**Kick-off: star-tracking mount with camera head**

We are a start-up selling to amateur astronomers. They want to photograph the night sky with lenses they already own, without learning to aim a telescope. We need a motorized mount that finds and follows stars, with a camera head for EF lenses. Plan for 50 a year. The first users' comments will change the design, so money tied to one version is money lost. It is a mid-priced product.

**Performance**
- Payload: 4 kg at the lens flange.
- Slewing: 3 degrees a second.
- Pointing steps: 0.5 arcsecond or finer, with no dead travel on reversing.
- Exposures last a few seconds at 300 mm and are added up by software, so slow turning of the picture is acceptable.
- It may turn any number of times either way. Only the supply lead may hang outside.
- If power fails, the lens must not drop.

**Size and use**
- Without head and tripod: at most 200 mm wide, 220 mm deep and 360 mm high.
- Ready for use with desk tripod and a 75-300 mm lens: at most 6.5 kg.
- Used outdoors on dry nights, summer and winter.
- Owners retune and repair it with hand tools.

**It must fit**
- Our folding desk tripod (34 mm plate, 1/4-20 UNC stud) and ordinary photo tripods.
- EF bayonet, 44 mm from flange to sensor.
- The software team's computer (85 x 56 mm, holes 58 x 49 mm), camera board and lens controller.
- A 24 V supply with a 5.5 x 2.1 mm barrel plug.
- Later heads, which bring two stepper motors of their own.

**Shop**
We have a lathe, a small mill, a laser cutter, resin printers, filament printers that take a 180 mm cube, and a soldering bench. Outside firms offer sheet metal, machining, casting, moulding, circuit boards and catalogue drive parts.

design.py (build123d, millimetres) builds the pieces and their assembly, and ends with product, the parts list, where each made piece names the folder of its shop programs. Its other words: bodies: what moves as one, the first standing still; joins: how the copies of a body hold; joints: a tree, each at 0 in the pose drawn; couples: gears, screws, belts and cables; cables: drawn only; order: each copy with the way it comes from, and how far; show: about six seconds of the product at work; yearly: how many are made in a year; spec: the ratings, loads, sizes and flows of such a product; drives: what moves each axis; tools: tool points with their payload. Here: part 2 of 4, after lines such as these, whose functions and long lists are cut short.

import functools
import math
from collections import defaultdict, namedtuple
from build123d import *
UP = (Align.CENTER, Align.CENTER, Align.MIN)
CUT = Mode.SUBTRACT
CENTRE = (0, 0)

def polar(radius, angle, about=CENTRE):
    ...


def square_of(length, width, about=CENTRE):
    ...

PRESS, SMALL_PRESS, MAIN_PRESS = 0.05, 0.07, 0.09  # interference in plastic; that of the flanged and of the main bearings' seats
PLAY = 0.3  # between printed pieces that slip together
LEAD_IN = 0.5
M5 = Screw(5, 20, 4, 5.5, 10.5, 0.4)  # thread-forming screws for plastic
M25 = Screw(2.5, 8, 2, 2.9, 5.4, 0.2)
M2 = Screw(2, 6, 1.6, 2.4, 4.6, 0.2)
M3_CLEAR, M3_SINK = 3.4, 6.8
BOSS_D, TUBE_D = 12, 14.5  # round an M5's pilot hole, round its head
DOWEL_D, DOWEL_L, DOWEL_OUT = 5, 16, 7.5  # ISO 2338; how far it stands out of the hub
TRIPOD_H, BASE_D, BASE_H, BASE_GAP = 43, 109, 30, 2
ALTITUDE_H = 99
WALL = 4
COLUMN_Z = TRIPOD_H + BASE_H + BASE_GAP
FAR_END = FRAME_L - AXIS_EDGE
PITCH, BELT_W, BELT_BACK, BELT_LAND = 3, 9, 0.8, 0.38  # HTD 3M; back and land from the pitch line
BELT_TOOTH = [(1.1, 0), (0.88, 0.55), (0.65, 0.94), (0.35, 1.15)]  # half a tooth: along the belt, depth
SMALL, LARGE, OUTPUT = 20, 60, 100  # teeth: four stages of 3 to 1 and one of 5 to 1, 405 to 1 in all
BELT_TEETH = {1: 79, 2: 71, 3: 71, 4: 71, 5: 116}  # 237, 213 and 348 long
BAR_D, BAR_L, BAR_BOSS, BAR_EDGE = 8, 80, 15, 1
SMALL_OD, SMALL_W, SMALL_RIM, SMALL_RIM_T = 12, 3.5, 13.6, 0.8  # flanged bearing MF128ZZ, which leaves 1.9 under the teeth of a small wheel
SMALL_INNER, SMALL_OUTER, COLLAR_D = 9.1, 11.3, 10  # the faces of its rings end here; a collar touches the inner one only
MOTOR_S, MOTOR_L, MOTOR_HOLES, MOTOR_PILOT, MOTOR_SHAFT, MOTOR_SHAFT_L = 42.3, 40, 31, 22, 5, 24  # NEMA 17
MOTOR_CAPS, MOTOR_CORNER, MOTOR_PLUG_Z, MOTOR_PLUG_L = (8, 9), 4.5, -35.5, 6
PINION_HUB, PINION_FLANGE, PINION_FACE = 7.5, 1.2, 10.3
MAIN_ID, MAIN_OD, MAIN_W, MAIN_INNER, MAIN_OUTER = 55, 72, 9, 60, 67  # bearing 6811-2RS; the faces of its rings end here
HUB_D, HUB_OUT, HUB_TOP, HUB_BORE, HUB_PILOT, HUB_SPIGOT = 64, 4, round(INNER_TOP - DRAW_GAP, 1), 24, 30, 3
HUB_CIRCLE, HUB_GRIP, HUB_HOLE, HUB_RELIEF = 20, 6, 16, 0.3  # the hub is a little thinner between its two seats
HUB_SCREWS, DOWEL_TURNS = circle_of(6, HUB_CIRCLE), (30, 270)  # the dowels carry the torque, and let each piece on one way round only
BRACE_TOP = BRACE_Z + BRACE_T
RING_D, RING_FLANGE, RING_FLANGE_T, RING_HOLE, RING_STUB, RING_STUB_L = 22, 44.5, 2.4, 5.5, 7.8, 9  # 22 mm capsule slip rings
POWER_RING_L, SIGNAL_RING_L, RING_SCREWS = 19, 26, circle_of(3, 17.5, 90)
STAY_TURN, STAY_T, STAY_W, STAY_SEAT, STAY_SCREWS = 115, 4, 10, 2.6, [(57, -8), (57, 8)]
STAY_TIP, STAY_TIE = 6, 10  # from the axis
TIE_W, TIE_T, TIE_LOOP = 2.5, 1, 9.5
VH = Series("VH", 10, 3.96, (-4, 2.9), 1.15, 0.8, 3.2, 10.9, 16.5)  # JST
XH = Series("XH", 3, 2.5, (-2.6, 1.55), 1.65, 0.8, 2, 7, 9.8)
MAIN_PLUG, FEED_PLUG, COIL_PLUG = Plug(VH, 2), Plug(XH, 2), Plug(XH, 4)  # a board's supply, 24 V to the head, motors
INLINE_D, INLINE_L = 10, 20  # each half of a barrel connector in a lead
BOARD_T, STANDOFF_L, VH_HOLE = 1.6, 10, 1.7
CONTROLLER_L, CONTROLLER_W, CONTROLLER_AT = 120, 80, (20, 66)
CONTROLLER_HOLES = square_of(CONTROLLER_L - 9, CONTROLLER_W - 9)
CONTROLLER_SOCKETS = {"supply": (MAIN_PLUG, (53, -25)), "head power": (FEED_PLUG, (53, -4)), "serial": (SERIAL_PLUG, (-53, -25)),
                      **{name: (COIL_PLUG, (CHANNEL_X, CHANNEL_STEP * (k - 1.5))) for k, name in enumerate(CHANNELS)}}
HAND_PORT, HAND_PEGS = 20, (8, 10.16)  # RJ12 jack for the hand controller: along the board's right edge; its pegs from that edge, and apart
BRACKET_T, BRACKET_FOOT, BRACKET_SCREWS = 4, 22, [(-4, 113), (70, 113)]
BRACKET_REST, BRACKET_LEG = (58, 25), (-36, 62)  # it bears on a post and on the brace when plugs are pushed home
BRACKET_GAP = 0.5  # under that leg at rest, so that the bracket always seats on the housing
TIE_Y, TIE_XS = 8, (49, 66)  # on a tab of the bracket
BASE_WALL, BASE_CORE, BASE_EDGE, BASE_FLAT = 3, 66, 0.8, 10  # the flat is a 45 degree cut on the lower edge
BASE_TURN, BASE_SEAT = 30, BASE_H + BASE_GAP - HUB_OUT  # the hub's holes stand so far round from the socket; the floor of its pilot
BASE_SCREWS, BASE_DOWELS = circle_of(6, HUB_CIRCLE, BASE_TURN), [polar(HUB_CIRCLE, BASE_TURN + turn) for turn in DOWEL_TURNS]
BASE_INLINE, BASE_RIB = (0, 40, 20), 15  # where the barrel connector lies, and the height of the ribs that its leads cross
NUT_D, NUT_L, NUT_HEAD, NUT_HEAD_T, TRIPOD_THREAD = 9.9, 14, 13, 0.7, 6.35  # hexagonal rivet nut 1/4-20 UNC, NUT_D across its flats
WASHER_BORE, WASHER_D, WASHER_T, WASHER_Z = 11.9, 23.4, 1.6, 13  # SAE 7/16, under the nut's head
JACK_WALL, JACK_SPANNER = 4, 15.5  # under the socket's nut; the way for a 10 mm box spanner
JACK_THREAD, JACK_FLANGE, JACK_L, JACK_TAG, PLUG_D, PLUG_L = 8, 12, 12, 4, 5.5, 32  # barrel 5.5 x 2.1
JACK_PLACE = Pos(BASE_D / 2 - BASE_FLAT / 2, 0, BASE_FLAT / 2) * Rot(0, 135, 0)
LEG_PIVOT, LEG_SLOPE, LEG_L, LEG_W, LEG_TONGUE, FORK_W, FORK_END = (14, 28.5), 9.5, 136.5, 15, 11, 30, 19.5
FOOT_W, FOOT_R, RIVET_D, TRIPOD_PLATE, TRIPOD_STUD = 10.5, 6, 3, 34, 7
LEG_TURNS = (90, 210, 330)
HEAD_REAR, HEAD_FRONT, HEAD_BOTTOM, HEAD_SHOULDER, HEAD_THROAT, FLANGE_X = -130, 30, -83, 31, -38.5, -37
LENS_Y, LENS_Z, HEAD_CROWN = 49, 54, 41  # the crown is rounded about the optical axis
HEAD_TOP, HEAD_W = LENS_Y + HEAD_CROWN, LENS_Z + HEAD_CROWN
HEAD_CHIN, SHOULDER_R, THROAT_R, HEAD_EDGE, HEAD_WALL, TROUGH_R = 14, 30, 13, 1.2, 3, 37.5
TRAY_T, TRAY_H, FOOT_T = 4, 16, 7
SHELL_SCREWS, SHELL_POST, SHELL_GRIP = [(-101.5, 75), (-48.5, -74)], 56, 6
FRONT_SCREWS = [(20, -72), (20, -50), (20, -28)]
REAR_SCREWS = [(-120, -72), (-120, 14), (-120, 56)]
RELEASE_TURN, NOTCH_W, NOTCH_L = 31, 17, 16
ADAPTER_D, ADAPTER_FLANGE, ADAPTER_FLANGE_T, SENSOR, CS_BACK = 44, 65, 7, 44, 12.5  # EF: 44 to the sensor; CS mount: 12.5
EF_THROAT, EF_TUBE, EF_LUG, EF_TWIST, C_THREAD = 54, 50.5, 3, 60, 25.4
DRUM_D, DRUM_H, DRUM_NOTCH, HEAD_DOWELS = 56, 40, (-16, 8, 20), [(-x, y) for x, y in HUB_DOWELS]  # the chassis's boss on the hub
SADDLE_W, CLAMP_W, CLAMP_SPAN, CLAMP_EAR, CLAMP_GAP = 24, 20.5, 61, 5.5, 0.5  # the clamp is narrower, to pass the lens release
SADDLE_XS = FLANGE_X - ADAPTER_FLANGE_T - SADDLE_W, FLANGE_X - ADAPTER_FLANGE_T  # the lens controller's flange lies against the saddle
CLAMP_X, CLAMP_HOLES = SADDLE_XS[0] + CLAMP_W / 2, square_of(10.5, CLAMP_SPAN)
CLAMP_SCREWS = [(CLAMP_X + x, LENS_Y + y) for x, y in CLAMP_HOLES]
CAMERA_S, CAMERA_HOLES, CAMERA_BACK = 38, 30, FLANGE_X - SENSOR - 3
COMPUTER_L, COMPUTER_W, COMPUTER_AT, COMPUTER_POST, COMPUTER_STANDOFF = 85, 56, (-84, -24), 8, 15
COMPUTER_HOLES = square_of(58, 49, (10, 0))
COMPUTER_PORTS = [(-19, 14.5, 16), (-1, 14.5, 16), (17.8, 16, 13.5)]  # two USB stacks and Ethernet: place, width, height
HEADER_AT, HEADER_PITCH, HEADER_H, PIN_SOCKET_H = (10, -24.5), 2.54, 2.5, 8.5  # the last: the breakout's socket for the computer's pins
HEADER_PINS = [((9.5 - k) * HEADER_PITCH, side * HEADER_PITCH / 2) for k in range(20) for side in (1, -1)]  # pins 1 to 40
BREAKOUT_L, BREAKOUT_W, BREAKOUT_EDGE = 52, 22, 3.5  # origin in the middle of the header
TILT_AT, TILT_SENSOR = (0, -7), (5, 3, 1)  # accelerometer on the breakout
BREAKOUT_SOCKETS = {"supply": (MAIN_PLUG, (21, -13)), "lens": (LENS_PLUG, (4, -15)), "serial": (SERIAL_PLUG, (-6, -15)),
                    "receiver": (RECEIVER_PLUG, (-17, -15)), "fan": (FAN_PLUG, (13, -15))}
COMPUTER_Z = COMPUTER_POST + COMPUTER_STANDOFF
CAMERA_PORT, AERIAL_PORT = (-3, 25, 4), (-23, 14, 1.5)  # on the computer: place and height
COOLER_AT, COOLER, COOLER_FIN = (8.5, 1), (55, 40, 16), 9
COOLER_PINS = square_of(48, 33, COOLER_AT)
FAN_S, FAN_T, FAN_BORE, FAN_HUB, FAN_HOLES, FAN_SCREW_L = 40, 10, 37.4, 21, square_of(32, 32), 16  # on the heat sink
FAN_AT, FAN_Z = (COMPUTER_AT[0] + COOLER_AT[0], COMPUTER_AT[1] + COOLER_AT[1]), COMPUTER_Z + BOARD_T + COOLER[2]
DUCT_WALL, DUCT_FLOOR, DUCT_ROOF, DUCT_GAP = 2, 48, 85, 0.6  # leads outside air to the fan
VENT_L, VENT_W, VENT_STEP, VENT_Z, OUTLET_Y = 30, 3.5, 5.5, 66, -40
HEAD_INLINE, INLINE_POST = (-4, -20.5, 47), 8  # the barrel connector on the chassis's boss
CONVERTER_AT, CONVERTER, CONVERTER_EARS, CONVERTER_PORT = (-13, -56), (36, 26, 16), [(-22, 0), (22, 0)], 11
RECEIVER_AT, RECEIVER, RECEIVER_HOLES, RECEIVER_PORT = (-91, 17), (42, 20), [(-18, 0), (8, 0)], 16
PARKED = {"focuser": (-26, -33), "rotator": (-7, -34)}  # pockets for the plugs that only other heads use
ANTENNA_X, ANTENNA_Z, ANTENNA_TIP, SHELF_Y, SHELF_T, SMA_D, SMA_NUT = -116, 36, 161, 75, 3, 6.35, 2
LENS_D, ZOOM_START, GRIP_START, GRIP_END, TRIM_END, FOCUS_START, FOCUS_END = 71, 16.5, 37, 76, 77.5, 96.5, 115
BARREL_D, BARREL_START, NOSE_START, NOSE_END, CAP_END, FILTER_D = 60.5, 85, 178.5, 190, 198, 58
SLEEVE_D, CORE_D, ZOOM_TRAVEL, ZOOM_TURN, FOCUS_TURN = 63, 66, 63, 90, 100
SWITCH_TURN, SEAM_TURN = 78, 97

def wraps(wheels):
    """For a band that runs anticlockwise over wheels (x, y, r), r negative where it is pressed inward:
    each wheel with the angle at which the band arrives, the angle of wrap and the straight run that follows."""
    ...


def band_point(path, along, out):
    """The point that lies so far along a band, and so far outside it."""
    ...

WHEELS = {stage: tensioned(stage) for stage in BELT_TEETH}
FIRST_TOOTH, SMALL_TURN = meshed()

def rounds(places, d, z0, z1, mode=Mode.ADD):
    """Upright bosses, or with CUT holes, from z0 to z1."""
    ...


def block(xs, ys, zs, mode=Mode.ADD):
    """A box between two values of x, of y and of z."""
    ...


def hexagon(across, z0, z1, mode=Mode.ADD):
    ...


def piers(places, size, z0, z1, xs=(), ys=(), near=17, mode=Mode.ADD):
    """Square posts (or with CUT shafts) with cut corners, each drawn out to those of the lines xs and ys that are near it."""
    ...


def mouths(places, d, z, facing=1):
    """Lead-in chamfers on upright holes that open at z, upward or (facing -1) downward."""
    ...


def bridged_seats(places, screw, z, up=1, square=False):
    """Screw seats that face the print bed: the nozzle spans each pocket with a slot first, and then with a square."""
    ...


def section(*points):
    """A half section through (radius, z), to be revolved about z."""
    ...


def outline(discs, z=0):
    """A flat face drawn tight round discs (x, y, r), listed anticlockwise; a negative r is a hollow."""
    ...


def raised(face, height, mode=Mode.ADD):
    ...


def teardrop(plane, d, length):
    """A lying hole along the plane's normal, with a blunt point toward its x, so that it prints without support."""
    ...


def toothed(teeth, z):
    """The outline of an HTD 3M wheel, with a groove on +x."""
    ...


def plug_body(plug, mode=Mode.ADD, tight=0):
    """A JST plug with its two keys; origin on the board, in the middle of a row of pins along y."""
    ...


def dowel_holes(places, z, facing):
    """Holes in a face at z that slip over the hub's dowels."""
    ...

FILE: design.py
def make_slip_ring_stay():
    """The slip ring's rotor floats, and is turned by its leads, which are tied to this stay's tip; origin on the axis, level with the brace's top."""
    with BuildPart() as stay:
        block((STAY_TIP, STAY_SCREWS[0][0]), (-STAY_W / 2, STAY_W / 2), (0, STAY_T))
        for x in (STAY_TIP, STAY_TIE + TIE_W):  # shoulders that keep the tie in its place
            block((x, x + STAY_TIE - STAY_TIP - TIE_W), (-STAY_W / 2 - TIE_T, STAY_W / 2 + TIE_T), (0, STAY_T))
        chamfer(stay.edges().filter_by(Axis.Y).group_by(Axis.X)[0].sort_by(Axis.Z)[-1], 1)
        raised(outline([(*screw, STAY_W / 2) for screw in STAY_SCREWS]), STAY_T)
        rounds(STAY_SCREWS, M25.clear, 0, STAY_T, CUT)
        rounds(STAY_SCREWS, M25.pocket, STAY_SEAT, STAY_T, CUT)
        bridged_seats(STAY_SCREWS, M25, STAY_SEAT, up=-1)
    return stay.part


def make_electronics_bracket():
    """In the altitude reducer's frame, from the housing's rim."""
    holes = [(CONTROLLER_AT[0] + x, CONTROLLER_AT[1] + y) for x, y in CONTROLLER_HOLES]
    with BuildPart() as bracket:
        with BuildSketch() as plate:
            with Locations((CONTROLLER_AT[0], BRACKET_FOOT)):
                Rectangle(CONTROLLER_L + 1, FAR_END - WALL - PLAY - BRACKET_FOOT, align=(Align.CENTER, Align.MIN))
            with Locations(*[(CONTROLLER_AT[0] + side * 24, CONTROLLER_AT[1]) for side in (-1, 1)]):
                Rectangle(38, 56, mode=CUT)  # air for the motor and the drivers
            with Locations((sum(TIE_XS) / 2, TIE_Y - 6)):
                Rectangle(TIE_XS[1] - TIE_XS[0] + 2 * STAY_W, BRACKET_FOOT, align=(Align.CENTER, Align.MIN))
            fillet(plate.vertices(), 2)
            with Locations(*[(x, TIE_Y) for x in TIE_XS]):
                with GridLocations(STAY_W + TIE_T + 1, 0, 2, 1):
                    Rectangle(TIE_T + 1, TIE_W + 1, mode=CUT)
        extrude(amount=BRACKET_T)
        rounds([BRACKET_LEG], 8, BRACE_TOP + BRACKET_GAP - ALTITUDE_H, 0)
        rounds(BRACKET_SCREWS, M5.clear, 0, BRACKET_T, CUT)
        with Locations(*[Pos(x, y) * Rot(180, 0, 0) for x, y in holes]):
            CounterSinkHole(M3_CLEAR / 2, M3_SINK / 2, BRACKET_T, 90)
    return bracket.part


def make_base():
    flat, (x, y, z) = Plane(JACK_PLACE), BASE_INLINE
    with BuildPart() as room:  # ring-shaped room for the socket, the barrel connector and their slack leads
        rounds([CENTRE], BASE_D - 2 * BASE_WALL, BASE_WALL, BASE_H)
        rounds([CENTRE], BASE_CORE + BASE_WALL, BASE_WALL, BASE_H, CUT)
        for turn in range(BASE_TURN, 360, 60):
            with Locations(Rot(0, 0, turn)):
                Box(BASE_D, BASE_WALL, BASE_RIB if turn in (30, 150) else BASE_H, align=(Align.MIN, Align.CENTER, Align.MIN), mode=CUT)
        with BuildSketch(Plane.YZ.offset(x)):  # the connector lies in a notch of the rib between those two
            with Locations((y, z)):
                SlotCenterPoint((0, BASE_H / 2), (0, BASE_H), INLINE_D)
        extrude(amount=BASE_WALL, both=True)
        split(bisect_by=flat.offset(-JACK_WALL), keep=Keep.BOTTOM)
    with BuildPart() as base:
        rounds([CENTRE], BASE_D, 0, BASE_H)
        split(bisect_by=flat, keep=Keep.BOTTOM)
        chamfer(base.edges().filter_by(Axis.Z, reverse=True), BASE_EDGE)
        add(room.part, mode=CUT)
        rounds([CENTRE], HUB_D + PLAY, BASE_SEAT, BASE_H, CUT)  # pilot for the hub
        mouths([CENTRE], HUB_D + PLAY, BASE_H)
        rounds([CENTRE], HUB_BORE, WASHER_Z, BASE_H, CUT)
        hexagon(NUT_D - PRESS, 0, BASE_H, CUT)
        block((-BASE_CORE / 2 - BASE_WALL, 0), (-3, 3), (BASE_RIB, BASE_H), CUT)  # way for the slip ring's lead
        rounds(BASE_SCREWS, M5.clear, 0, BASE_H, CUT)
        rounds(BASE_SCREWS, M5.pocket, 0, BASE_SEAT - HUB_GRIP, CUT)
        bridged_seats(BASE_SCREWS, M5, BASE_SEAT - HUB_GRIP)
        dowel_holes(BASE_DOWELS, BASE_SEAT, facing=1)
        with Locations(JACK_PLACE * Rot(180, 0, 0)):
            Cylinder((JACK_THREAD + PLAY) / 2, JACK_WALL, align=UP, mode=CUT)
            with Locations((0, 0, JACK_WALL)):
                Cylinder(JACK_SPANNER / 2, 2 * BASE_H, align=UP, mode=CUT)
    return base.part


# ======== Printed pieces of the head
def head_side(inset):
    """The head seen from the side, drawn in at the rear and along the stepped front."""
    rear, front, flange, shoulder = HEAD_REAR + inset, HEAD_FRONT - inset, HEAD_THROAT - inset, HEAD_SHOULDER - inset
    with BuildPart() as prism:
        with BuildSketch() as side:
            Polygon((rear, HEAD_BOTTOM - 1), (front, HEAD_BOTTOM - 1), (front, shoulder), (flange, shoulder), (flange, HEAD_TOP + 1), (rear, HEAD_TOP + 1), align=None)
            fillet(side.vertices().sort_by_distance((front, shoulder, 0))[0], SHOULDER_R - inset)
            fillet(side.vertices().sort_by_distance((flange, shoulder, 0))[0], THROAT_R + inset)
        extrude(amount=HEAD_W + 1, both=True)
    return prism.part


def head_section(inset, floor):
    """The head seen along the lens, drawn in all round."""
    bottom, top, near = HEAD_BOTTOM + inset, HEAD_TOP - inset, HEAD_W - inset
    with BuildPart() as prism:
        with BuildSketch(Plane.YZ) as across:
            Polygon((bottom, floor), (top, floor), (top, near), (bottom, near), align=None)
            fillet(across.vertices().sort_by_distance((top, near, 0))[0], HEAD_CROWN - inset)
            fillet(across.vertices().sort_by_distance((bottom, near, 0))[0], HEAD_CHIN - inset)
        extrude(amount=1 - HEAD_REAR, both=True)
    return prism.part


def about_lens(d, x0, x1, mode=Mode.ADD):
    """A cylinder on the optical axis."""
    with Locations(Plane((x0, LENS_Y, LENS_Z), z_dir=(1, 0, 0))):
        Cylinder(d / 2, x1 - x0, align=UP, mode=mode)


@functools.cache
def head_skin():
    """The head's outer shape, from which chassis, panels and shell are cut."""
    with BuildPart() as skin:
        add(head_section(0, 0))
        add(head_side(0), mode=Mode.INTERSECT)
        ends = [face for face in skin.faces() if abs(face.normal_at().Z) < 1e-6 and HEAD_BOTTOM + 1 < face.center().Y < HEAD_TOP - 1]
        edges = [edge for face in ends for edge in face.edges()]
        chamfer([edge for edge in edges if edges.count(edge) == 1] + [edge for edge in skin.edges().group_by(Axis.Z)[0] if edge not in edges], HEAD_EDGE)
        about_lens(2 * TROUGH_R, HEAD_THROAT, HEAD_FRONT, CUT)
        with Locations(Pos(FLANGE_X, LENS_Y, LENS_Z) * Rot(RELEASE_TURN, 0, 0) * Pos(0, ADAPTER_FLANGE / 2 - 3, 0)):  # notch over the lens release
            Wedge(NOTCH_L - 8, 14, NOTCH_W, -14, 0, NOTCH_L - 8, NOTCH_W, align=(Align.MAX, Align.MIN, Align.CENTER), mode=CUT)
    return skin.part


def head_room():
    with BuildPart() as room:
        add(head_section(HEAD_WALL, TRAY_T))
        add(head_side(HEAD_WALL), mode=Mode.INTERSECT)
    return room.part


def head_spine():
    """The boss on the hub and the deep beam from it to the saddle, as large as front panel, lens controller and computer leave room for."""
    plan = [(*CENTRE, DRUM_D / 2), (*CLAMP_SCREWS[-1], WALL), (*CLAMP_SCREWS[0], WALL)]
    with BuildPart() as spine:
        raised(outline(plan, TRAY_H), DRUM_H - TRAY_H)
        add(head_side(HEAD_WALL + PLAY), mode=Mode.INTERSECT)
        about_lens(2 * (TROUGH_R + HEAD_WALL + LEAD_IN), HEAD_THROAT - HEAD_WALL - LEAD_IN, HEAD_FRONT, CUT)
        about_lens(ADAPTER_FLANGE + 2 * LEAD_IN, SADDLE_XS[1], HEAD_FRONT, CUT)
        block((SADDLE_XS[1], HEAD_FRONT), (LENS_Y, HEAD_TOP), (TRAY_H, DRUM_H), CUT)
        x, y, z = DRUM_NOTCH  # where the trough would leave thin edges round the bore and two screws
        block((x, HEAD_FRONT), (y, LENS_Y), (z, DRUM_H), CUT)
        block((LEAD_IN - HUB_BORE / 2, HUB_BORE / 2 - LEAD_IN), (0, y), (z, DRUM_H), CUT)
        raised(outline(plan, TRAY_T), TRAY_H - TRAY_T)  # below the panels it runs into the tray's rim
        add(head_side(HEAD_WALL / 2), mode=Mode.INTERSECT)
        block((HEAD_REAR, COMPUTER_AT[0] + COMPUTER_L / 2 + 2), (HEAD_BOTTOM, COMPUTER_AT[1] + COMPUTER_W / 2 + 2), (0, DRUM_H), CUT)
    return spine.part


def make_head_chassis():
    """The tray on the altitude hub that carries everything in the head."""
    computer, converter, receiver = ([(at[0] + x, at[1] + y) for x, y in holes] for at, holes in ((COMPUTER_AT, COMPUTER_HOLES), (CONVERTER_AT, CONVERTER_EARS), (RECEIVER_AT, RECEIVER_HOLES)))
    bosses, reach = FRONT_SCREWS + REAR_SCREWS, CLAMP_SPAN / 2 + CLAMP_EAR
    with BuildPart() as chassis:
        add(head_skin())
        split(bisect_by=Plane.XY.offset(TRAY_H), keep=Keep.BOTTOM)
        add(head_room(), mode=CUT)
        add(head_spine())
        piers(bosses + SHELL_SCREWS, BOSS_D, TRAY_T, TRAY_H, (HEAD_REAR + 0.5, HEAD_FRONT - 0.5), (HEAD_BOTTOM + 0.5, HEAD_TOP - 0.5), near=15)
        piers(SHELL_SCREWS, BOSS_D - 1, TRAY_H, SHELL_POST)
        # saddle for the whole length of the lens controller's neck
        block(SADDLE_XS, (LENS_Y - reach, LENS_Y + reach), (TRAY_T, LENS_Z - CLAMP_GAP / 2))
        block((SADDLE_XS[0], HEAD_THROAT - HEAD_WALL), (LENS_Y, HEAD_TOP - HEAD_WALL), (TRAY_T, TRAY_H))
        about_lens(ADAPTER_D, CAMERA_BACK, SADDLE_XS[1], CUT)
        rounds(computer + converter + receiver, 7, TRAY_T, COMPUTER_POST)
        for place in PARKED.values():
            with Locations(Pos(*place, TRAY_T) * Rot(0, 0, -90)):
                block((-4.5, 4.5), (-7.5, 7.5), (0, XH.height))
                plug_body(COIL_PLUG, CUT, PRESS / 2)
        # eye that holds the barrel connector's plug
        x, y, z = HEAD_INLINE
        eye = INLINE_D / 2 + 2
        block((x, x + INLINE_POST), (y - eye, y + eye), (DRUM_H, z + eye + LEAD_IN))
        teardrop(Plane(HEAD_INLINE, (0, 0, 1), (1, 0, 0)), INLINE_D - PRESS, INLINE_POST)
        rounds([CENTRE], HUB_BORE, 0, DRUM_H, CUT)
        rounds(HUB_SCREWS, M5.clear, 0, HUB_GRIP, CUT)
        rounds(HUB_SCREWS, M5.pocket, HUB_GRIP, DRUM_H, CUT)
        dowel_holes(HEAD_DOWELS, 0, facing=-1)
        rounds(bosses, M5.pilot, TRAY_H + FOOT_T - M5.length - 1, TRAY_H, CUT)
        rounds(SHELL_SCREWS, M5.pilot, SHELL_POST + SHELL_GRIP - M5.length - 2, SHELL_POST, CUT)
        rounds(CLAMP_SCREWS, M5.pilot, LENS_Z - M5.length + 4, LENS_Z, CUT)
        rounds(computer + converter, M25.pilot, 1.2, COMPUTER_POST, CUT)
        rounds(receiver, M2.pilot, 2, COMPUTER_POST, CUT)
    return chassis.part


def make_head_shell():
    with BuildPart() as shell:
        add(head_section(0, 0))
        add(head_section(HEAD_WALL, 0), mode=CUT)
        for x, y in SHELL_SCREWS:  # tubes for the two screws, on ramps from the wall
            wall = HEAD_TOP - 1.5 if y > 0 else HEAD_BOTTOM + 1.5
            tube = [(x, y, TUBE_D / 2), (x - abs(wall - y) - TUBE_D * 0.65, wall, 1), (x + TUBE_D / 2 - 1, wall, 1)]
            raised(outline(tube if y < 0 else tube[::-1], SHELL_POST), HEAD_W)
        add(head_skin(), mode=Mode.INTERSECT)
        add(head_side(HEAD_WALL + PLAY), mode=Mode.INTERSECT)
        split(bisect_by=Plane.XY.offset(TRAY_H))
        for x, y in SHELL_SCREWS:
            teardrop(Plane((x, y, SHELL_POST + SHELL_GRIP)), M5.pocket, HEAD_W)
            teardrop(Plane((x, y, SHELL_POST)), M5.clear, SHELL_GRIP)
        teardrop(Plane((ANTENNA_X, HEAD_TOP - HEAD_WALL, ANTENNA_Z), (1, 0, 0), (0, 1, 0)), 10, HEAD_WALL)
    return shell.part


def panel_feet(screws, wall):
    """Feet on a panel's inside, which are screwed down on the chassis."""
    for x, y in screws:
        rounds([(x, y)], BOSS_D - 1, TRAY_H, TRAY_H + FOOT_T)
        block((x, wall), (y - (BOSS_D - 1) / 2, y + (BOSS_D - 1) / 2), (TRAY_H, TRAY_H + FOOT_T))
    rounds(screws, M5.clear, TRAY_H, TRAY_H + FOOT_T, CUT)


def vents(x, y, count):
    """A row of slots about y, through the wall that begins at x."""
    with BuildSketch(Plane.YZ.offset(x)) as slots:
        with Locations((y, VENT_Z)):
            with GridLocations(VENT_STEP, 0, count, 1):
                SlotOverall(VENT_L, VENT_W, rotation=90)
    extrude(slots.sketch, amount=HEAD_WALL, mode=CUT)


def make_front_panel():
    with BuildPart() as trough:
        about_lens(2 * (TROUGH_R + HEAD_WALL), HEAD_THROAT - HEAD_WALL, HEAD_FRONT)
        add(head_section(HEAD_WALL + PLAY, 0), mode=Mode.INTERSECT)
    with BuildPart() as inside:
        add(head_side(HEAD_WALL))
        add(trough.part, mode=CUT)
    with BuildPart() as panel:
        add(head_skin())
        add(inside.part, mode=CUT)
        split(bisect_by=Plane.YZ.offset(HEAD_THROAT - HEAD_WALL))
        split(bisect_by=Plane.XY.offset(TRAY_H))
        about_lens(ADAPTER_FLANGE + 2 * PLAY, HEAD_THROAT - HEAD_WALL, HEAD_THROAT, CUT)
        panel_feet(FRONT_SCREWS, HEAD_FRONT - HEAD_WALL)
        vents(HEAD_FRONT - HEAD_WALL, OUTLET_Y, 9)  # the warm air's way out, uppermost when the lens points at the sky
    return panel.part


def make_rear_panel():
    inner, deck = HEAD_REAR + HEAD_WALL, COMPUTER_Z + BOARD_T
    with BuildPart() as panel:
        add(head_skin())
        split(bisect_by=Plane.YZ.offset(inner), keep=Keep.BOTTOM)
        split(bisect_by=Plane.XY.offset(TRAY_H))
        panel_feet(REAR_SCREWS, inner)
        block((inner, ANTENNA_X + SMA_D), (SHELF_Y - SHELF_T, SHELF_Y), (ANTENNA_Z - 8, ANTENNA_Z + 8))  # shelf for the antenna's socket
        for z in (ANTENNA_Z - 8, ANTENNA_Z + 8 - SHELF_T):  # its two gussets
            with BuildSketch(Plane.XY.offset(z)):
                Polygon((inner, SHELF_Y - SHELF_T), (inner, SHELF_Y - SHELF_T - 10), (ANTENNA_X + SMA_D, SHELF_Y - SHELF_T), align=None)
            extrude(amount=SHELF_T)
        teardrop(Plane((ANTENNA_X, SHELF_Y - SHELF_T, ANTENNA_Z), (1, 0, 0), (0, 1, 0)), SMA_D + PLAY, SHELF_T)
        for y, width, height in COMPUTER_PORTS:
            block((HEAD_REAR, inner), (COMPUTER_AT[1] + y - width / 2 - 0.5, COMPUTER_AT[1] + y + width / 2 + 0.5), (deck - 0.5, deck + height + 0.5), CUT)
        # duct that reaches over the fan, so that it draws only outside air; its slanted end prints without support
        half, lip, ceiling = FAN_S / 2 + DUCT_GAP, FAN_Z + FAN_T + 3, DUCT_ROOF - DUCT_WALL
        mouth, end, nose = FAN_AT[0] - half, FAN_AT[0] + half, FAN_AT[0] + half + 1.5 * DUCT_WALL
        with BuildSketch(Plane.XZ.offset(-FAN_AT[1])):
            Polygon((inner, DUCT_FLOOR), (nose, DUCT_FLOOR), (nose, lip), (nose - DUCT_ROOF + lip, DUCT_ROOF), (inner, DUCT_ROOF), align=None)
        extrude(amount=half + DUCT_WALL, both=True)
        with BuildSketch(Plane.XZ.offset(-FAN_AT[1])):
            Polygon((inner, DUCT_FLOOR + DUCT_WALL), (mouth, DUCT_FLOOR + DUCT_WALL), (mouth, DUCT_FLOOR), (nose, DUCT_FLOOR), (nose, lip), (end, lip),
                    (end - ceiling + lip, ceiling), (inner, ceiling), align=None)
        extrude(amount=half, both=True, mode=CUT)
        vents(HEAD_REAR, FAN_AT[1], 7)
    return panel.part


def make_lens_clamp():
    """Origin on the optical axis; it is drawn down on the lens controller across a gap."""
    reach = CLAMP_SPAN / 2 + CLAMP_EAR
    with BuildPart() as clamp:
        Cylinder(ADAPTER_D / 2 + 3.5, CLAMP_W, rotation=(0, 90, 0))
        block((-CLAMP_W / 2, CLAMP_W / 2), (-reach, reach), (0, CLAMP_GAP / 2 + FOOT_T))
        Cylinder(ADAPTER_D / 2, CLAMP_W, rotation=(0, 90, 0), mode=CUT)
        split(bisect_by=Plane.XY.offset(CLAMP_GAP / 2))
        for x, y in CLAMP_HOLES:
            teardrop(Plane((x, y, 0)), M5.clear, CLAMP_GAP / 2 + FOOT_T)
    return clamp.part


# ======== Circuit boards, bare
def make_controller_board():
    with BuildPart() as board:
        with BuildSketch():
            Rectangle(CONTROLLER_L, CONTROLLER_W)
            with Locations(*CONTROLLER_HOLES):
                Circle(3.2 / 2, mode=CUT)
            with Locations(*[(CONTROLLER_L / 2 - HAND_PEGS[0], HAND_PORT + side * HAND_PEGS[1] / 2) for side in (-1, 1)]):
                Circle(3.25 / 2, mode=CUT)
            with Locations(CONTROLLER_SOCKETS["supply"][1]), GridLocations(0, VH.pitch, 1, MAIN_PLUG.ways):
                Circle(VH_HOLE / 2, mode=CUT)
        extrude(amount=BOARD_T)
    return board.part


def make_breakout_board():
    with BuildPart() as board:
        with BuildSketch():
            with Locations((0, BREAKOUT_EDGE)):
                Rectangle(BREAKOUT_L, BREAKOUT_W, align=(Align.CENTER, Align.MAX))
            with Locations(*HEADER_PINS):
                Circle(0.5, mode=CUT)
            with Locations(BREAKOUT_SOCKETS["supply"][1]), GridLocations(VH.pitch, 0, MAIN_PLUG.ways, 1):
                Circle(VH_HOLE / 2, mode=CUT)
        extrude(amount=BOARD_T)
    return board.part


# ======== Bought parts
def cross_recess(d, top, depth):
    with Locations((0, 0, top - depth / 2)):
        for turn in (0, 90):
            Box(d, d / 5, depth, rotation=(0, 0, turn), mode=CUT)


def turned(*points):
    with BuildPart() as part:
        revolve(section(*points), Axis.Z)
    return part.part


def make_tapping_screw(screw):
    d, length = screw.d, screw.length
    with BuildPart() as part:
        revolve(section((0, -length), (0.1 * d, -length), (d / 2, 0.8 * d - length), (d / 2, 0), (0.95 * d, 0), (0.95 * d, 0.48 * d), (0.63 * d, 0.83 * d), (0, 0.83 * d)), Axis.Z)
        cross_recess(d, 0.83 * d, 0.45 * d)
    return part.part


def make_machine_screw(d, length, head, key=None):
    """head: its half section. key: the hexagon socket, if it has no cross recess."""
    top = head[-1][1]
    with BuildPart() as part:
        revolve(section((0, -length), (0.38 * d, -length), (d / 2, 0.12 * d - length), *head, (0, top)), Axis.Z)
        if key:
            hexagon(key, top - 0.45 * d, top, CUT)
        else:
            cross_recess(d, top, 0.45 * d)
    return part.part


def make_standoff(d, length, across, stud=0):
    with BuildPart() as standoff:
        hexagon(across, 0, length)
        if stud:
            rounds([CENTRE], d, -stud, 0)
        rounds([CENTRE], d, length - 5 if stud else 0, length, CUT)
    return standoff.part


def make_bar():
    with BuildPart() as bar:
        rounds([CENTRE], BAR_D - 0.01, 0, BAR_L)  # g6
        chamfer(bar.edges().filter_by(GeomType.CIRCLE), BAR_EDGE)
    return bar.part


def make_dowel():
    with BuildPart() as dowel:
        rounds([CENTRE], DOWEL_D, 0, DOWEL_L)
        chamfer(dowel.edges().filter_by(GeomType.CIRCLE), LEAD_IN)
    return dowel.part


def make_main_outer_ring():
    """With its two seals."""
    r, face, lip = MAIN_OD / 2, MAIN_OUTER / 2, MAIN_INNER / 2 + 0.1
    lower = [(face, 1.3), (lip, 1.3), (lip, 0.4), (face, 0.4), (face, 0), (r - 0.3, 0), (r, 0.3)]
    return turned(*lower, *[(x, MAIN_W - z) for x, z in reversed(lower)])


def make_main_inner_ring():
    r, face, balls = MAIN_ID / 2, MAIN_INNER / 2, MAIN_OUTER / 2 - 0.05
    lower = [(r, 0.3), (r + 0.3, 0), (face, 0), (face, 2.3), (balls - 1, 2.3), (balls, 3.5)]
    return turned(*lower, *[(x, MAIN_W - z) for x, z in reversed(lower)])


def make_small_outer_ring():
    """Origin in the flange's outer face, with its shields."""
    r, face, shield = SMALL_OD / 2, SMALL_OUTER / 2, SMALL_INNER / 2 + 0.05
    return turned((face, 0), (SMALL_RIM / 2, 0), (SMALL_RIM / 2, SMALL_RIM_T), (r, SMALL_RIM_T), (r, SMALL_W - 0.2), (r - 0.2, SMALL_W), (shield, SMALL_W),
                  (shield, SMALL_W - 1), (face, SMALL_W - 1), (face, 1), (shield, 1), (shield, 0.3), (face, 0.3))


def make_small_inner_ring():
    lower = [(BAR_D / 2, 0), (SMALL_INNER / 2, 0), (SMALL_INNER / 2, 1.04), (SMALL_OUTER / 2 - 0.04, 1.04)]
    return turned(*lower, *[(x, SMALL_W - z) for x, z in reversed(lower)])


def make_belt(stage):
    """As it lies on its wheels, in the reducer's plan."""
    wheels, path = WHEELS[stage], wraps(WHEELS[stage])
    tooth = [(-along, depth) for along, depth in BELT_TOOTH] + BELT_TOOTH[::-1]
    inside = [band_point(path, FIRST_TOOTH[stage] + (k + 1) * PITCH + along, -BELT_LAND - depth) for k in range(BELT_TEETH[stage]) for along, depth in tooth]
    with BuildPart() as belt:
        back = outline([(x, y, r + BELT_BACK) for x, y, r in wheels], -BELT_W / 2)
        raised(Face(back.outer_wire(), [Wire.make_polygon([(x, y, -BELT_W / 2) for x, y in inside])]), BELT_W)
    return belt.part


def motor_slice(z0, z1, corner):
    with BuildSketch(Plane.XY.offset(z0)) as square:
        Rectangle(MOTOR_S, MOTOR_S)
        chamfer(square.vertices(), corner)
    extrude(square.sketch, amount=z1 - z0)


def make_motor_caps():
    """Origin in the flange's face, the shaft toward +z."""
    with BuildPart() as caps:
        motor_slice(-MOTOR_CAPS[0], 0, MOTOR_CORNER - 1)
        motor_slice(-MOTOR_L, MOTOR_CAPS[1] - MOTOR_L, MOTOR_CORNER - 1)
        rounds([CENTRE], MOTOR_PILOT, 0, 2)
        rounds([CENTRE], MOTOR_SHAFT + 0.1, -MOTOR_L, 2, CUT)
        rounds(square_of(MOTOR_HOLES, MOTOR_HOLES), 3, -4.5, 0, CUT)
        rounds(square_of(MOTOR_HOLES, MOTOR_HOLES), 5.6, -MOTOR_L, 1.2 - MOTOR_L, CUT)
    return caps.part


def make_motor_stator():
    with BuildPart() as stator:
        motor_slice(MOTOR_CAPS[1] - MOTOR_L, -MOTOR_CAPS[0], MOTOR_CORNER + 1)
        rounds([CENTRE], MOTOR_PILOT + 0.4, -MOTOR_L, 0, CUT)
    return stator.part


def make_motor_plug(tight=0):
    """JST PH, with a key along one side."""
    along = (MOTOR_S / 2 + 1, MOTOR_S / 2 + MOTOR_PLUG_L)
    with BuildPart() as plug:
        block(along, (tight - 6.5, 6.5 - tight), (MOTOR_PLUG_Z - 1.7 + tight, MOTOR_PLUG_Z + 1.7 - tight))
        block(along, (-3, 3), (MOTOR_PLUG_Z - 2.5, MOTOR_PLUG_Z))
    return plug.part


def make_motor_socket():
    with BuildPart() as socket:
        block((MOTOR_S / 2, MOTOR_S / 2 + MOTOR_PLUG_L - 1), (-8, 8), (MOTOR_PLUG_Z - 3.5, MOTOR_PLUG_Z + 3.5))
        add(make_motor_plug(PRESS / 5), mode=CUT)
    return socket.part


def make_motor_rotor():
    with BuildPart() as rotor:
        rounds([CENTRE], MOTOR_SHAFT, 1 - MOTOR_L, MOTOR_SHAFT_L)
        chamfer(rotor.edges().group_by(Axis.Z)[-1], 0.3)
        rounds([CENTRE], MOTOR_PILOT, MOTOR_CAPS[1] - MOTOR_L + 0.2, -MOTOR_CAPS[0] - 0.2)
        block((-3, 3), (MOTOR_SHAFT / 2 - 0.5, 3), (4, MOTOR_SHAFT_L), CUT)  # flat for a set screw
    return rotor.part


SET_SCREWS = [Rot(0, 0, turn) * Pos(0, 0, PINION_HUB / 2) * Rot(0, 90, 0) * Pos(0, 0, tip) for turn, tip in ((0, MOTOR_SHAFT / 2), (90, MOTOR_SHAFT / 2 - 0.5))]


def make_motor_pulley():
    """Origin in the hub's end."""
    teeth = PINION_HUB + PINION_FLANGE
    with BuildPart() as pulley:
        rounds([CENTRE], 14, 0, PINION_HUB)
        raised(toothed(SMALL, teeth), PINION_FACE)
        for z in (PINION_HUB, teeth + PINION_FACE):
            rounds([CENTRE], 22, z, z + PINION_FLANGE)
        rounds([CENTRE], MOTOR_SHAFT, 0, teeth + PINION_FACE + PINION_FLANGE, CUT)
        with Locations(*[place * Pos(0, 0, -1) for place in SET_SCREWS]):
            Cylinder(1.5, 7, align=UP, mode=CUT)
    return pulley.part


def make_set_screw():
    with BuildPart() as screw:
        revolve(section((0, -4), (1.14, -4), (1.5, -3.64), (1.5, 0), (0, 0)), Axis.Z)
        hexagon(1.5, -1.56, 0, CUT)
    return screw.part


def make_slip_ring_case(length):
    """Origin under the flange."""
    with BuildPart() as case:
        rounds([CENTRE], RING_D, -length, 0)
        rounds([CENTRE], RING_FLANGE, 0, RING_FLANGE_T)
        rounds([CENTRE], RING_STUB + 0.1, 2 - length, RING_FLANGE_T, CUT)
        rounds([CENTRE], RING_STUB + 2.2, 2 - length, -1, CUT)
        rounds(RING_SCREWS, RING_HOLE, 0, RING_FLANGE_T, CUT)
    return case.part

def make_slip_ring_rotor(length):
    with BuildPart() as rotor:
        rounds([CENTRE], RING_STUB, -1.1, RING_FLANGE_T + RING_STUB_L)
        rounds([CENTRE], RING_STUB + 2, 2.1 - length, -1.1)
    return rotor.part


def make_cable_tie():
    """Closed round a 10 mm bridge and the leads on it, which run along y."""
    with BuildPart() as tie:
        with BuildSketch(Plane.XZ):
            with Locations((0, TIE_LOOP / 2)):
                RectangleRounded(STAY_W + 2 * TIE_T, TIE_LOOP + 2 * TIE_T, TIE_T)
                Rectangle(STAY_W, TIE_LOOP, mode=CUT)
        extrude(amount=TIE_W / 2, both=True)
        block((STAY_W / 2, STAY_W / 2 + 3.6), (-2.3, 2.3), (TIE_LOOP - 3, TIE_LOOP + 2))
    return tie.part


def socket_ends(plug):
    end = plug.series.pitch * (plug.ways - 1) / 2 + plug.series.end + plug.series.wall
    return -end, end


def make_socket(plug):
    kind = plug.series
    with BuildPart() as socket:
        block((kind.sides[0] - kind.wall, kind.sides[1] + kind.wall), socket_ends(plug), (0, kind.height))
        plug_body(plug, CUT, PRESS / 5)
    return socket.part


def make_plug(plug):
    kind = plug.series
    with BuildPart() as housing:
        plug_body(plug)
        block(kind.sides, socket_ends(plug), (kind.mated - kind.wall, kind.mated))  # lip for a fingernail
    return housing.part


def make_inline_plug():
    """Origin where it meets its socket."""
    r = INLINE_D / 2
    return turned((0, -INLINE_L), (r - 2.5, -INLINE_L), (r, 8 - INLINE_L), (r, 0), (PLUG_D / 2, 0), (PLUG_D / 2, 9.5), (0, 9.5))


def make_inline_socket():
    r = INLINE_D / 2
    return turned((0, INLINE_L), (r - 2.5, INLINE_L), (r, INLINE_L - 6), (r, 0), (PLUG_D / 2, 0), (PLUG_D / 2, 10), (0, 10))


def make_rivet_nut():
    """Origin under its head, which takes the stud's pull; the flats keep it from turning."""
    with BuildPart() as nut:
        hexagon(NUT_D, -NUT_L, 0)
        chamfer(nut.edges().group_by(Axis.Z)[0], LEAD_IN)
        rounds([CENTRE], NUT_HEAD, 0, NUT_HEAD_T)
        rounds([CENTRE], TRIPOD_THREAD, -NUT_L, NUT_HEAD_T, CUT)
    return nut.part


def make_washer():
    return turned((WASHER_BORE / 2, 0), (WASHER_D / 2, 0), (WASHER_D / 2, WASHER_T), (WASHER_BORE / 2, WASHER_T))


def make_power_socket():
    """Origin under the flange; the plug comes from +z."""
    with BuildPart() as socket:
        revolve(section((0, -JACK_L), (JACK_THREAD / 2, -JACK_L), (JACK_THREAD / 2, 0), (JACK_FLANGE / 2, 0), (JACK_FLANGE / 2, 1), (JACK_FLANGE / 2 - 0.8, 1.6),
                        (PLUG_D / 2, 1.6), (PLUG_D / 2, -8.5), (1.05, -8.5), (1.05, 0), (0, 0)), Axis.Z)
        for x in (-JACK_TAG / 2, JACK_TAG / 2):  # solder tags
            block((x - 0.2, x + 0.2), (-1, 1), (-JACK_L - JACK_TAG, -JACK_L))
    return socket.part


def make_socket_nut(thread, across, height):
    with BuildPart() as nut:
        hexagon(across, 0, height)
        rounds([CENTRE], thread, 0, height, CUT)
    return nut.part


def make_power_plug():
    with BuildPart() as plug:
        revolve(section((1.05, -8), (PLUG_D / 2, -8), (PLUG_D / 2, 1.6), (4.3, 1.6), (4.3, 5), (4.9, 5.5), (4.9, 16), (3.9, 20), (2.9, PLUG_L), (0, PLUG_L), (0, 0.5), (1.05, 0.5)), Axis.Z)
        for k, z in enumerate(range(21, PLUG_L - 1, 3)):  # slits of the strain relief
            for side in (-1, 1):
                with Locations(Rot(0, 0, 90 * k) * Pos(side * 3.6, 0, z + 0.6)):
                    Box(4, 10, 1.2, mode=CUT)
    return plug.part


def make_tripod_hub():
    low, high = LEG_PIVOT[1] - 6, LEG_PIVOT[1] + 7
    with BuildPart() as hub:
        with BuildSketch(Plane.XY.offset(low)):  # three forks
            with PolarLocations(0, 3, LEG_TURNS[0]):
                Rectangle(FORK_END, FORK_W, align=(Align.MIN, Align.CENTER))
            with PolarLocations(LEG_PIVOT[0] - 7, 3, LEG_TURNS[0]):
                Rectangle(FORK_END, LEG_TONGUE + 0.2, align=(Align.MIN, Align.CENTER), mode=CUT)
        extrude(amount=high - low)
        chamfer(hub.edges().group_by(Axis.Z)[0], 1)
        revolve(section((0, high), (TRIPOD_PLATE / 2 - 2, high), (TRIPOD_PLATE / 2, high + 2), (TRIPOD_PLATE / 2, TRIPOD_H), (TRIPOD_THREAD / 2, TRIPOD_H), (TRIPOD_THREAD / 2, TRIPOD_H + TRIPOD_STUD), (0, TRIPOD_H + TRIPOD_STUD)), Axis.Z)
        with Locations(*[Rot(0, 0, turn) * Pos(LEG_PIVOT[0], 0, LEG_PIVOT[1]) * Rot(90, 0, 0) for turn in LEG_TURNS]):
            Cylinder(2, FORK_W, mode=CUT)
    return hub.part


def make_tripod_leg():
    """Origin on its pivot, x toward the foot."""
    neck, body, half = FORK_END - LEG_PIVOT[0] + 1.5, 13, LEG_W / 2
    with BuildPart() as leg:
        with BuildSketch(Plane.XZ) as side:
            Polygon((-5.5, -5), (neck, -4), (body, -6.8), (LEG_L + 5.5, -5.5), (LEG_L + 5.5, 4.5), (LEG_L - 8, 6), (-5.5, 6), align=None)
            fillet(side.vertices().group_by(Axis.X)[0] + side.vertices().group_by(Axis.X)[-1], 4.5)
        extrude(amount=half, both=True)
        with BuildSketch():
            Polygon(*[(x, side * y) for side in (-1, 1) for x, y in [(-6, LEG_TONGUE / 2), (neck, LEG_TONGUE / 2), (body, half), (LEG_L + 6, half)][::-side]], align=None)
        extrude(amount=half, both=True, mode=Mode.INTERSECT)
        with Locations(*[Pos(0, side * half, 6.5) * Rot(45, 0, 0) for side in (-1, 1)]):  # bevels along the top
            Box(3 * LEG_L, 3.6, 3.6, mode=CUT)
        with BuildSketch(Plane.XY.offset(4.5)):  # groove in the top
            with Locations((69, 0)):
                SlotOverall(106, 7)
        extrude(amount=3, mode=CUT)
        with BuildSketch(Plane.XZ):  # slot through the sides
            with Locations((95, -1.5)):
                SlotOverall(29, 3.6)
        extrude(amount=half, both=True, mode=CUT)
        block((LEG_L - 10, LEG_L + 6), (-FOOT_W / 2, FOOT_W / 2), (-half, half), CUT)
        for x, d in ((0, 4), (LEG_L, RIVET_D)):
            with Locations((x, 0)):
                Cylinder(d / 2, LEG_W, rotation=(90, 0, 0), mode=CUT)
    return leg.part


def make_tripod_foot():
    """Origin on its rivet."""
    with BuildPart() as foot:
        with BuildSketch(Plane.XZ) as side:
            Polygon((-10, -4.5), (0, -FOOT_R), (FOOT_R + 1.5, -FOOT_R + 1.25), (FOOT_R + 1.5, 6), (-10, 7), align=None)
            fillet(side.vertices().group_by(Axis.X)[-1], 4.5)
            Circle(RIVET_D / 2, mode=CUT)
        extrude(amount=FOOT_W / 2, both=True)
        fillet([edge for edge in foot.edges() if abs(edge.center().Y) > 1 and edge.center().X > -9 and edge.center().length > FOOT_W / 2 + 1 and edge.center().Z > -FOOT_R + 1.3], 1)
    return foot.part


def make_foot_rivet():
    half = LEG_W / 2
    return turned((0, -half - 0.8), (1.6, -half - 0.7), (2.3, -half), (RIVET_D / 2, -half), (RIVET_D / 2, half), (2.3, half), (1.6, half + 0.7), (0, half + 0.8))


def make_computer():
    """Carrier board without its ports and header; origin under its middle."""
    with BuildPart() as board:
        with BuildSketch():
            RectangleRounded(COMPUTER_L, COMPUTER_W, 3)
            with Locations(*COMPUTER_HOLES):
                Circle(2.7 / 2, mode=CUT)
            with Locations(*COOLER_PINS):
                Circle(1.25, mode=CUT)
        extrude(amount=BOARD_T)
    return board.part


def make_computer_ports():
    edge = -COMPUTER_L / 2 - 2.5
    with BuildPart() as ports:
        for y, width, height in COMPUTER_PORTS:
            block((edge, edge + 17.5), (y - width / 2, y + width / 2), (BOARD_T, BOARD_T + height))
            for z0, z1 in ((1.5, 6.5), (9.5, 14.5)) if height > 15 else ((2, 11),):
                block((edge, edge + 9), (y - 6.2, y + 6.2), (BOARD_T + z0, BOARD_T + z1), CUT)
        for (x, y, height), length in ((CAMERA_PORT, 20), (AERIAL_PORT, 3)):
            with Locations((x, y, BOARD_T)):
                Box(length, 3, height, align=UP)
    return ports.part


def make_computer_header():
    """Origin in its middle, on the board."""
    with BuildPart() as header:
        Box(20 * HEADER_PITCH, 2 * HEADER_PITCH, HEADER_H, align=UP)
        with Locations(*HEADER_PINS):
            Box(0.64, 0.64, HEADER_H + 6, align=UP)
    return header.part


def make_pin_socket():
    """Origin where it meets the computer's header; the breakout board is soldered on its top."""
    with BuildPart() as socket:
        Box(20 * HEADER_PITCH, 2 * HEADER_PITCH, PIN_SOCKET_H, align=UP)
        with Locations(*HEADER_PINS):
            Box(0.64 - PRESS / 5, 0.64 - PRESS / 5, 7, align=UP, mode=CUT)
    return socket.part


def make_tilt_sensor():
    with BuildPart() as sensor:
        Box(*TILT_SENSOR, align=UP)
    return sensor.part


def make_computer_cooler():
    """The module under its finned heat sink, with four tapped posts for the fan."""
    top, posts = BOARD_T + COOLER[2], [(COOLER_AT[0] + x, COOLER_AT[1] + y) for x, y in FAN_HOLES]
    with BuildPart() as cooler:
        with Locations((*COOLER_AT, BOARD_T)):
            Box(*COOLER, align=UP)
        with Locations((*COOLER_AT, top - COOLER_FIN)):
            with GridLocations(0, 4.2, 1, 9):
                Box(COOLER[0], 2.6, COOLER_FIN, align=UP, mode=CUT)
        rounds(posts, 7, top - COOLER_FIN, top)
        rounds(posts, 3, top - COOLER_FIN + 1, top, CUT)
        rounds(COOLER_PINS, 2.5, 0, BOARD_T)  # push pins with their heads
        rounds(COOLER_PINS, 4, -1.5, 0)
    return cooler.part


def make_fan_frame():
    """Origin in the face that the air leaves by."""
    with BuildPart() as frame:
        with BuildSketch():
            RectangleRounded(FAN_S, FAN_S, 3.4)
            Circle(FAN_BORE / 2, mode=CUT)
        extrude(amount=FAN_T)
        with BuildSketch():  # the motor's base on three struts
            Circle(FAN_HUB / 2)
            with PolarLocations(0, 3, -90):
                Rectangle(FAN_BORE / 2 + 0.5, 3.8, align=(Align.MIN, Align.CENTER))
        extrude(amount=2)
        rounds(FAN_HOLES, 3.5, 0, FAN_T, CUT)
    return frame.part


def make_fan_rotor():
    low, high = 2.4, FAN_T - 0.5
    with BuildPart() as rotor:
        with Locations(*[Rot(0, 0, 360 * k / 7) * Pos(FAN_BORE / 3, 0, (low + high) / 2) * Rot(40, 0, 0) for k in range(7)]):
            Box(FAN_BORE / 3, 9.5, 0.8)  # flat blades
        rounds([CENTRE], FAN_BORE - 1.2, low, high, Mode.INTERSECT)
        rounds([CENTRE], FAN_HUB, low, high)
    return rotor.part


def make_computer_drive():
    """M.2 2242 drive in its socket under the carrier board."""
    with BuildPart() as drive:
        block((-12, 30), (-11, 11), (-3.6, -2.8))
        block((30, 36), (-11.5, 11.5), (-4.2, 0))
        block((-13, -9), (-2, 2), (-2.8, 0))
        for x in (-5, 12):
            block((x, x + 13), (-8, 8), (-4.8, -3.6))
    return drive.part


def make_converter():
    length, width, height = CONVERTER
    with BuildPart() as converter:
        Box(length, width, height, align=UP)
        fillet(converter.edges().filter_by(Axis.Z), 2)
        raised(outline([(*ear, 4) for ear in CONVERTER_EARS]), 2)
        rounds(CONVERTER_EARS, M25.clear, 0, 2, CUT)
    return converter.part


def make_receiver():
    with BuildPart() as receiver:
        Box(*RECEIVER, BOARD_T, align=UP)
        block((-14, 4), (-9, 9), (BOARD_T, BOARD_T + 4))  # patch antenna
        rounds(RECEIVER_HOLES, M2.clear, 0, BOARD_T, CUT)
    return receiver.part


CAMERA_FACE = FLANGE_X - SENSOR + CS_BACK - CAMERA_BACK  # from the back of its board


def make_camera():
    """Origin in the back of its board, z toward the lens."""
    with BuildPart() as camera:
        Box(CAMERA_S, CAMERA_S, BOARD_T, align=UP)
        rounds([CENTRE], 36, BOARD_T, CAMERA_FACE)
        rounds([CENTRE], C_THREAD, BOARD_T, CAMERA_FACE, CUT)
        block((-4, 4), (-5, 5), (BOARD_T, CAMERA_FACE - CS_BACK))  # sensor
        block((-10, 10), (10, 16), (-2.5, 0))  # ribbon socket
        rounds(square_of(CAMERA_HOLES, CAMERA_HOLES), M2.clear, 0, BOARD_T, CUT)
    return camera.part


def bayonet_lugs(outside, inside, z0, z1, span, turn, mode=Mode.ADD):
    for k in range(3):
        lug = Rot(0, 0, turn + 120 * k - span / 2) * section((inside / 2, z0), (outside / 2, z0), (outside / 2, z1), (inside / 2, z1))
        revolve(lug, Axis.Z, span, mode=mode)


def make_lens_controller():
    """In the lens's frame: EF bayonet in front, 1 inch x 32 camera thread behind."""
    back, flange = CS_BACK - SENSOR, -ADAPTER_FLANGE_T
    with BuildPart() as adapter:
        revolve(section((EF_THROAT / 2, 0), (ADAPTER_FLANGE / 2, 0), (ADAPTER_FLANGE / 2, flange), (ADAPTER_D / 2, flange), (ADAPTER_D / 2, back), (C_THREAD / 2, back), (C_THREAD / 2, back - 4),
                        (11, back - 4), (11, back + 3), (18, back + 10), (18, flange + 1.5), (EF_THROAT / 2, flange + 1.5)), Axis.Z)
        bayonet_lugs(EF_THROAT, EF_TUBE + 0.2, -EF_LUG, 0, 50, 0)
        add(Rot(0, 0, RELEASE_TURN) * make_lens_release(), mode=CUT)
    return adapter.part


def make_lens_release():
    with BuildPart() as lever:
        block((ADAPTER_FLANGE / 2, ADAPTER_FLANGE / 2 + 4.5), (-4, 4), (-ADAPTER_FLANGE_T - 3, -1))
        fillet(lever.edges().filter_by(Axis.X), 2)
        block((EF_THROAT / 2 + 2, ADAPTER_FLANGE / 2), (-2, 2), (-5, -2))  # its stem, captive in the flange
        block((EF_THROAT / 2 + 1, EF_THROAT / 2 + 2), (-3, 3), (-5, -2))
    return lever.part


def make_lens_mount():
    """Canon EF bayonet."""
    with BuildPart() as mount:
        revolve(section((17, -5), (EF_TUBE / 2, -5), (EF_TUBE / 2, 0), (32, 0), (32.5, 0.6), (32.5, 2), (17, 2)), Axis.Z)
        bayonet_lugs(EF_THROAT - 0.2, EF_TUBE, -5, -EF_LUG, 44, 0)
    return mount.part


def ribbed(count, root, crest, share, z):
    """A round outline with ribs that take so much of their pitch."""
    step = 360 / count
    return Face(Wire.make_polygon([(*polar(r, step * (k + part)), z) for k in range(count) for r, part in ((root, 0), (crest, 0.1), (crest, share), (root, share + 0.1))]))


def make_lens_body():
    r = LENS_D / 2 - 1.3
    with BuildPart() as body:
        revolve(section((17, 2), (r - 0.5, 2), (r, 3), (r, ZOOM_START), (CORE_D / 2, ZOOM_START), (CORE_D / 2, FOCUS_START), (SLEEVE_D / 2 + 0.05, FOCUS_START), (SLEEVE_D / 2 + 0.05, 19), (17, 19)), Axis.Z)
        with Locations((0, 0, 6)):  # grip ribs beside the index
            with PolarLocations(r, 30, -14, 68):
                Box(0.8, 0.6, 6.5, mode=CUT)
        with Locations(Rot(0, 0, SWITCH_TURN - 17) * Pos(r - 0.8, 0, 6)):  # index dot
            Sphere(1.7)
        panel = Rot(0, 0, SWITCH_TURN - 10) * section((r - 0.25, 3.5), (r + 1, 3.5), (r + 1, ZOOM_START), (r - 0.25, ZOOM_START))
        revolve(panel, Axis.Z, 27, mode=CUT)  # AF/MF switch: its panel, its slot, the slide in it and the slide's rib
        floor = Plane(Rot(0, 0, SWITCH_TURN) * Pos(r - 1.4, 0, 0) * Rot(0, 90, 0))
        for middle, length, width, height, mode in ((10.2, 11, 6.5, 2, CUT), (11, 9, 5.9, 0.9, Mode.ADD), (11.7, 2.2, 5, 2.2, Mode.ADD)):
            with BuildSketch(floor):
                with Locations((-middle, 0)):
                    RectangleRounded(length, width, min(length, width) / 3)
            extrude(amount=height, mode=mode)
    return body.part


def make_zoom_ring():
    r, bore = LENS_D / 2, CORE_D / 2 + 0.05
    return turned((bore, ZOOM_START + 0.3), (r - 1.2, ZOOM_START + 0.3), (r - 0.5, GRIP_START), (r - 1.3, GRIP_START), (r - 1.3, TRIM_END), (r, TRIM_END), (r, 88), (r - 0.6, 90), (r - 0.6, FOCUS_START - 0.2), (bore, FOCUS_START - 0.2))


def make_zoom_grip():
    r, rows = LENS_D / 2, 8
    step = (GRIP_END - GRIP_START) / rows
    with BuildPart() as grip:
        raised(ribbed(72, r - 0.5, r + 0.2, 0.65, GRIP_START), GRIP_END - GRIP_START)
        gaps = [point for k in range(1, rows) for z in [GRIP_START + k * step] for point in ((r + 1, z - 0.4), (r - 0.25, z - 0.4), (r - 0.25, z + 0.4), (r + 1, z + 0.4))]
        revolve(section((r + 2, gaps[0][1]), *gaps, (r + 2, gaps[-1][1])), Axis.Z, mode=CUT)
        rounds([CENTRE], LENS_D - 2.6, GRIP_START, GRIP_END, CUT)
    return grip.part


def make_lens_trim():
    r = LENS_D / 2
    return turned((r - 1.3, GRIP_END), (r - 0.3, GRIP_END), (r + 0.2, TRIM_END), (r - 1.3, TRIM_END))


def make_focus_ring():
    r, bore = LENS_D / 2 - 0.7, BARREL_D / 2 + 0.05
    with BuildPart() as ring:
        raised(ribbed(120, r - 0.5, r, 0.55, FOCUS_START + 0.7), 11.3)
        revolve(section((0, 19.1), (SLEEVE_D / 2, 19.1), (SLEEVE_D / 2, FOCUS_START + 0.1), (r - 0.7, FOCUS_START + 0.1), (r - 0.7, FOCUS_END - 0.8), (r - 1.5, FOCUS_END), (0, FOCUS_END)), Axis.Z)
        rounds([CENTRE], 2 * bore, BARREL_START - ZOOM_TRAVEL - 1, FOCUS_END, CUT)
        rounds([CENTRE], 40, 0, FOCUS_END, CUT)
    return ring.part


def make_lens_barrel():
    r, nose = BARREL_D / 2, BARREL_D / 2 + 2.3
    with BuildPart() as barrel:
        revolve(section((r - 2, BARREL_START), (r, BARREL_START), (r, NOSE_START - 0.5), (nose - 0.5, NOSE_START - 0.5), (nose, NOSE_START), (nose, NOSE_END - 3.5), (r + 0.3, NOSE_END - 2.5), (r + 0.3, NOSE_END),
                        (FILTER_D / 2, NOSE_END), (FILTER_D / 2, NOSE_END - 4), (26.5, NOSE_END - 4), (26.5, NOSE_START - 8), (r - 2, NOSE_START - 8)), Axis.Z)
        for turn in (90, 270):  # grooves for a hood
            revolve(Rot(0, 0, turn - 20) * section((r - 0.5, NOSE_END - 2.2), (r + 1, NOSE_END - 2.2), (r + 1, NOSE_END - 0.8), (r - 0.5, NOSE_END - 0.8)), Axis.Z, 40, mode=CUT)
        with Locations(*[Rot(0, 0, turn) * Pos(nose, 0, NOSE_START + 3) * Rot(0, 90, 0) for turn in (30, 150, 270)]):  # sunk screws
            Cylinder(1.5, 1.6, mode=CUT)
        with Locations((0, 0, BARREL_START)):  # the mould's two seams
            with PolarLocations(r, 2, SEAM_TURN):
                Box(0.4, 0.4, NOSE_START - 0.5 - BARREL_START, rotation=(0, 0, 45), align=UP, mode=CUT)
    return barrel.part


def make_lens_glass(d, thick):
    with BuildPart() as glass:
        with BuildSketch(Plane.XZ):
            with BuildLine():
                Polyline((0, thick), (0, 0), (d / 2, 0), (d / 2, thick / 2))
                TangentArc((0, thick), (d / 2, thick / 2), tangent=(1, 0))
            make_face()
        revolve(axis=Axis.Z)
    return glass.part


def make_lens_cap():
    r = BARREL_D / 2
    with BuildPart() as cap:
        revolve(section((FILTER_D / 2 - 2, NOSE_END - 2.5), (FILTER_D / 2, NOSE_END - 2.5), (FILTER_D / 2, NOSE_END), (r + 0.2, NOSE_END), (r - 0.2, CAP_END - 1), (r - 1.2, CAP_END), (0, CAP_END), (0, CAP_END - 2), (FILTER_D / 2 - 2, CAP_END - 2)), Axis.Z)
        for turn in (0, 180):  # the two pinch tabs lie lower, between slits
            with Locations(Rot(0, 0, turn + 165) * Pos(r, 0, CAP_END)):
                Box(12, 30, 3.6, mode=CUT)
                with Locations((0, -15.5, -3), (0, 15.5, -3)):
                    Box(11, 1, 8, mode=CUT)
            for z in (NOSE_END + 1.6, NOSE_END + 3.6):  # grooves for the fingertips
                revolve(Rot(0, 0, turn + 139) * section((r - 0.5, z), (r + 1, z), (r + 1, z + 0.7), (r - 0.5, z + 0.7)), Axis.Z, 52, mode=CUT)
    return cap.part


def make_antenna_socket():
    """RP-SMA bulkhead; origin on the shelf's top."""
    with BuildPart() as socket:
        hexagon(8, -SHELF_T - 2, -SHELF_T)
        rounds([CENTRE], SMA_D, -SHELF_T, 8)
        rounds([CENTRE], 3, -SHELF_T - 8, -SHELF_T)
    return socket.part


def make_antenna():
    """Origin on the shelf's top."""
    tip, r = ANTENNA_TIP - SHELF_Y, 3.7
    with BuildPart() as antenna:
        revolve(section((SMA_D / 2, SMA_NUT + 1), (4.6, SMA_NUT + 1), (4.6, 16), (4, 40), (r, tip - 10.5), (r - 0.4, tip - 10), (r, tip - 9.5), (r, tip - 8.5), (r - 0.4, tip - 8), (r, tip - 7.5), (r, tip - r), (0, tip - r), (0, 8), (SMA_D / 2, 8)), Axis.Z)
        with Locations((0, 0, tip - r)):
            Sphere(r)
    return antenna.part


# ======== Where each copy lies, what holds it, and the order of assembly
AZIMUTH_FRAME = Pos(0, 0, COLUMN_Z)
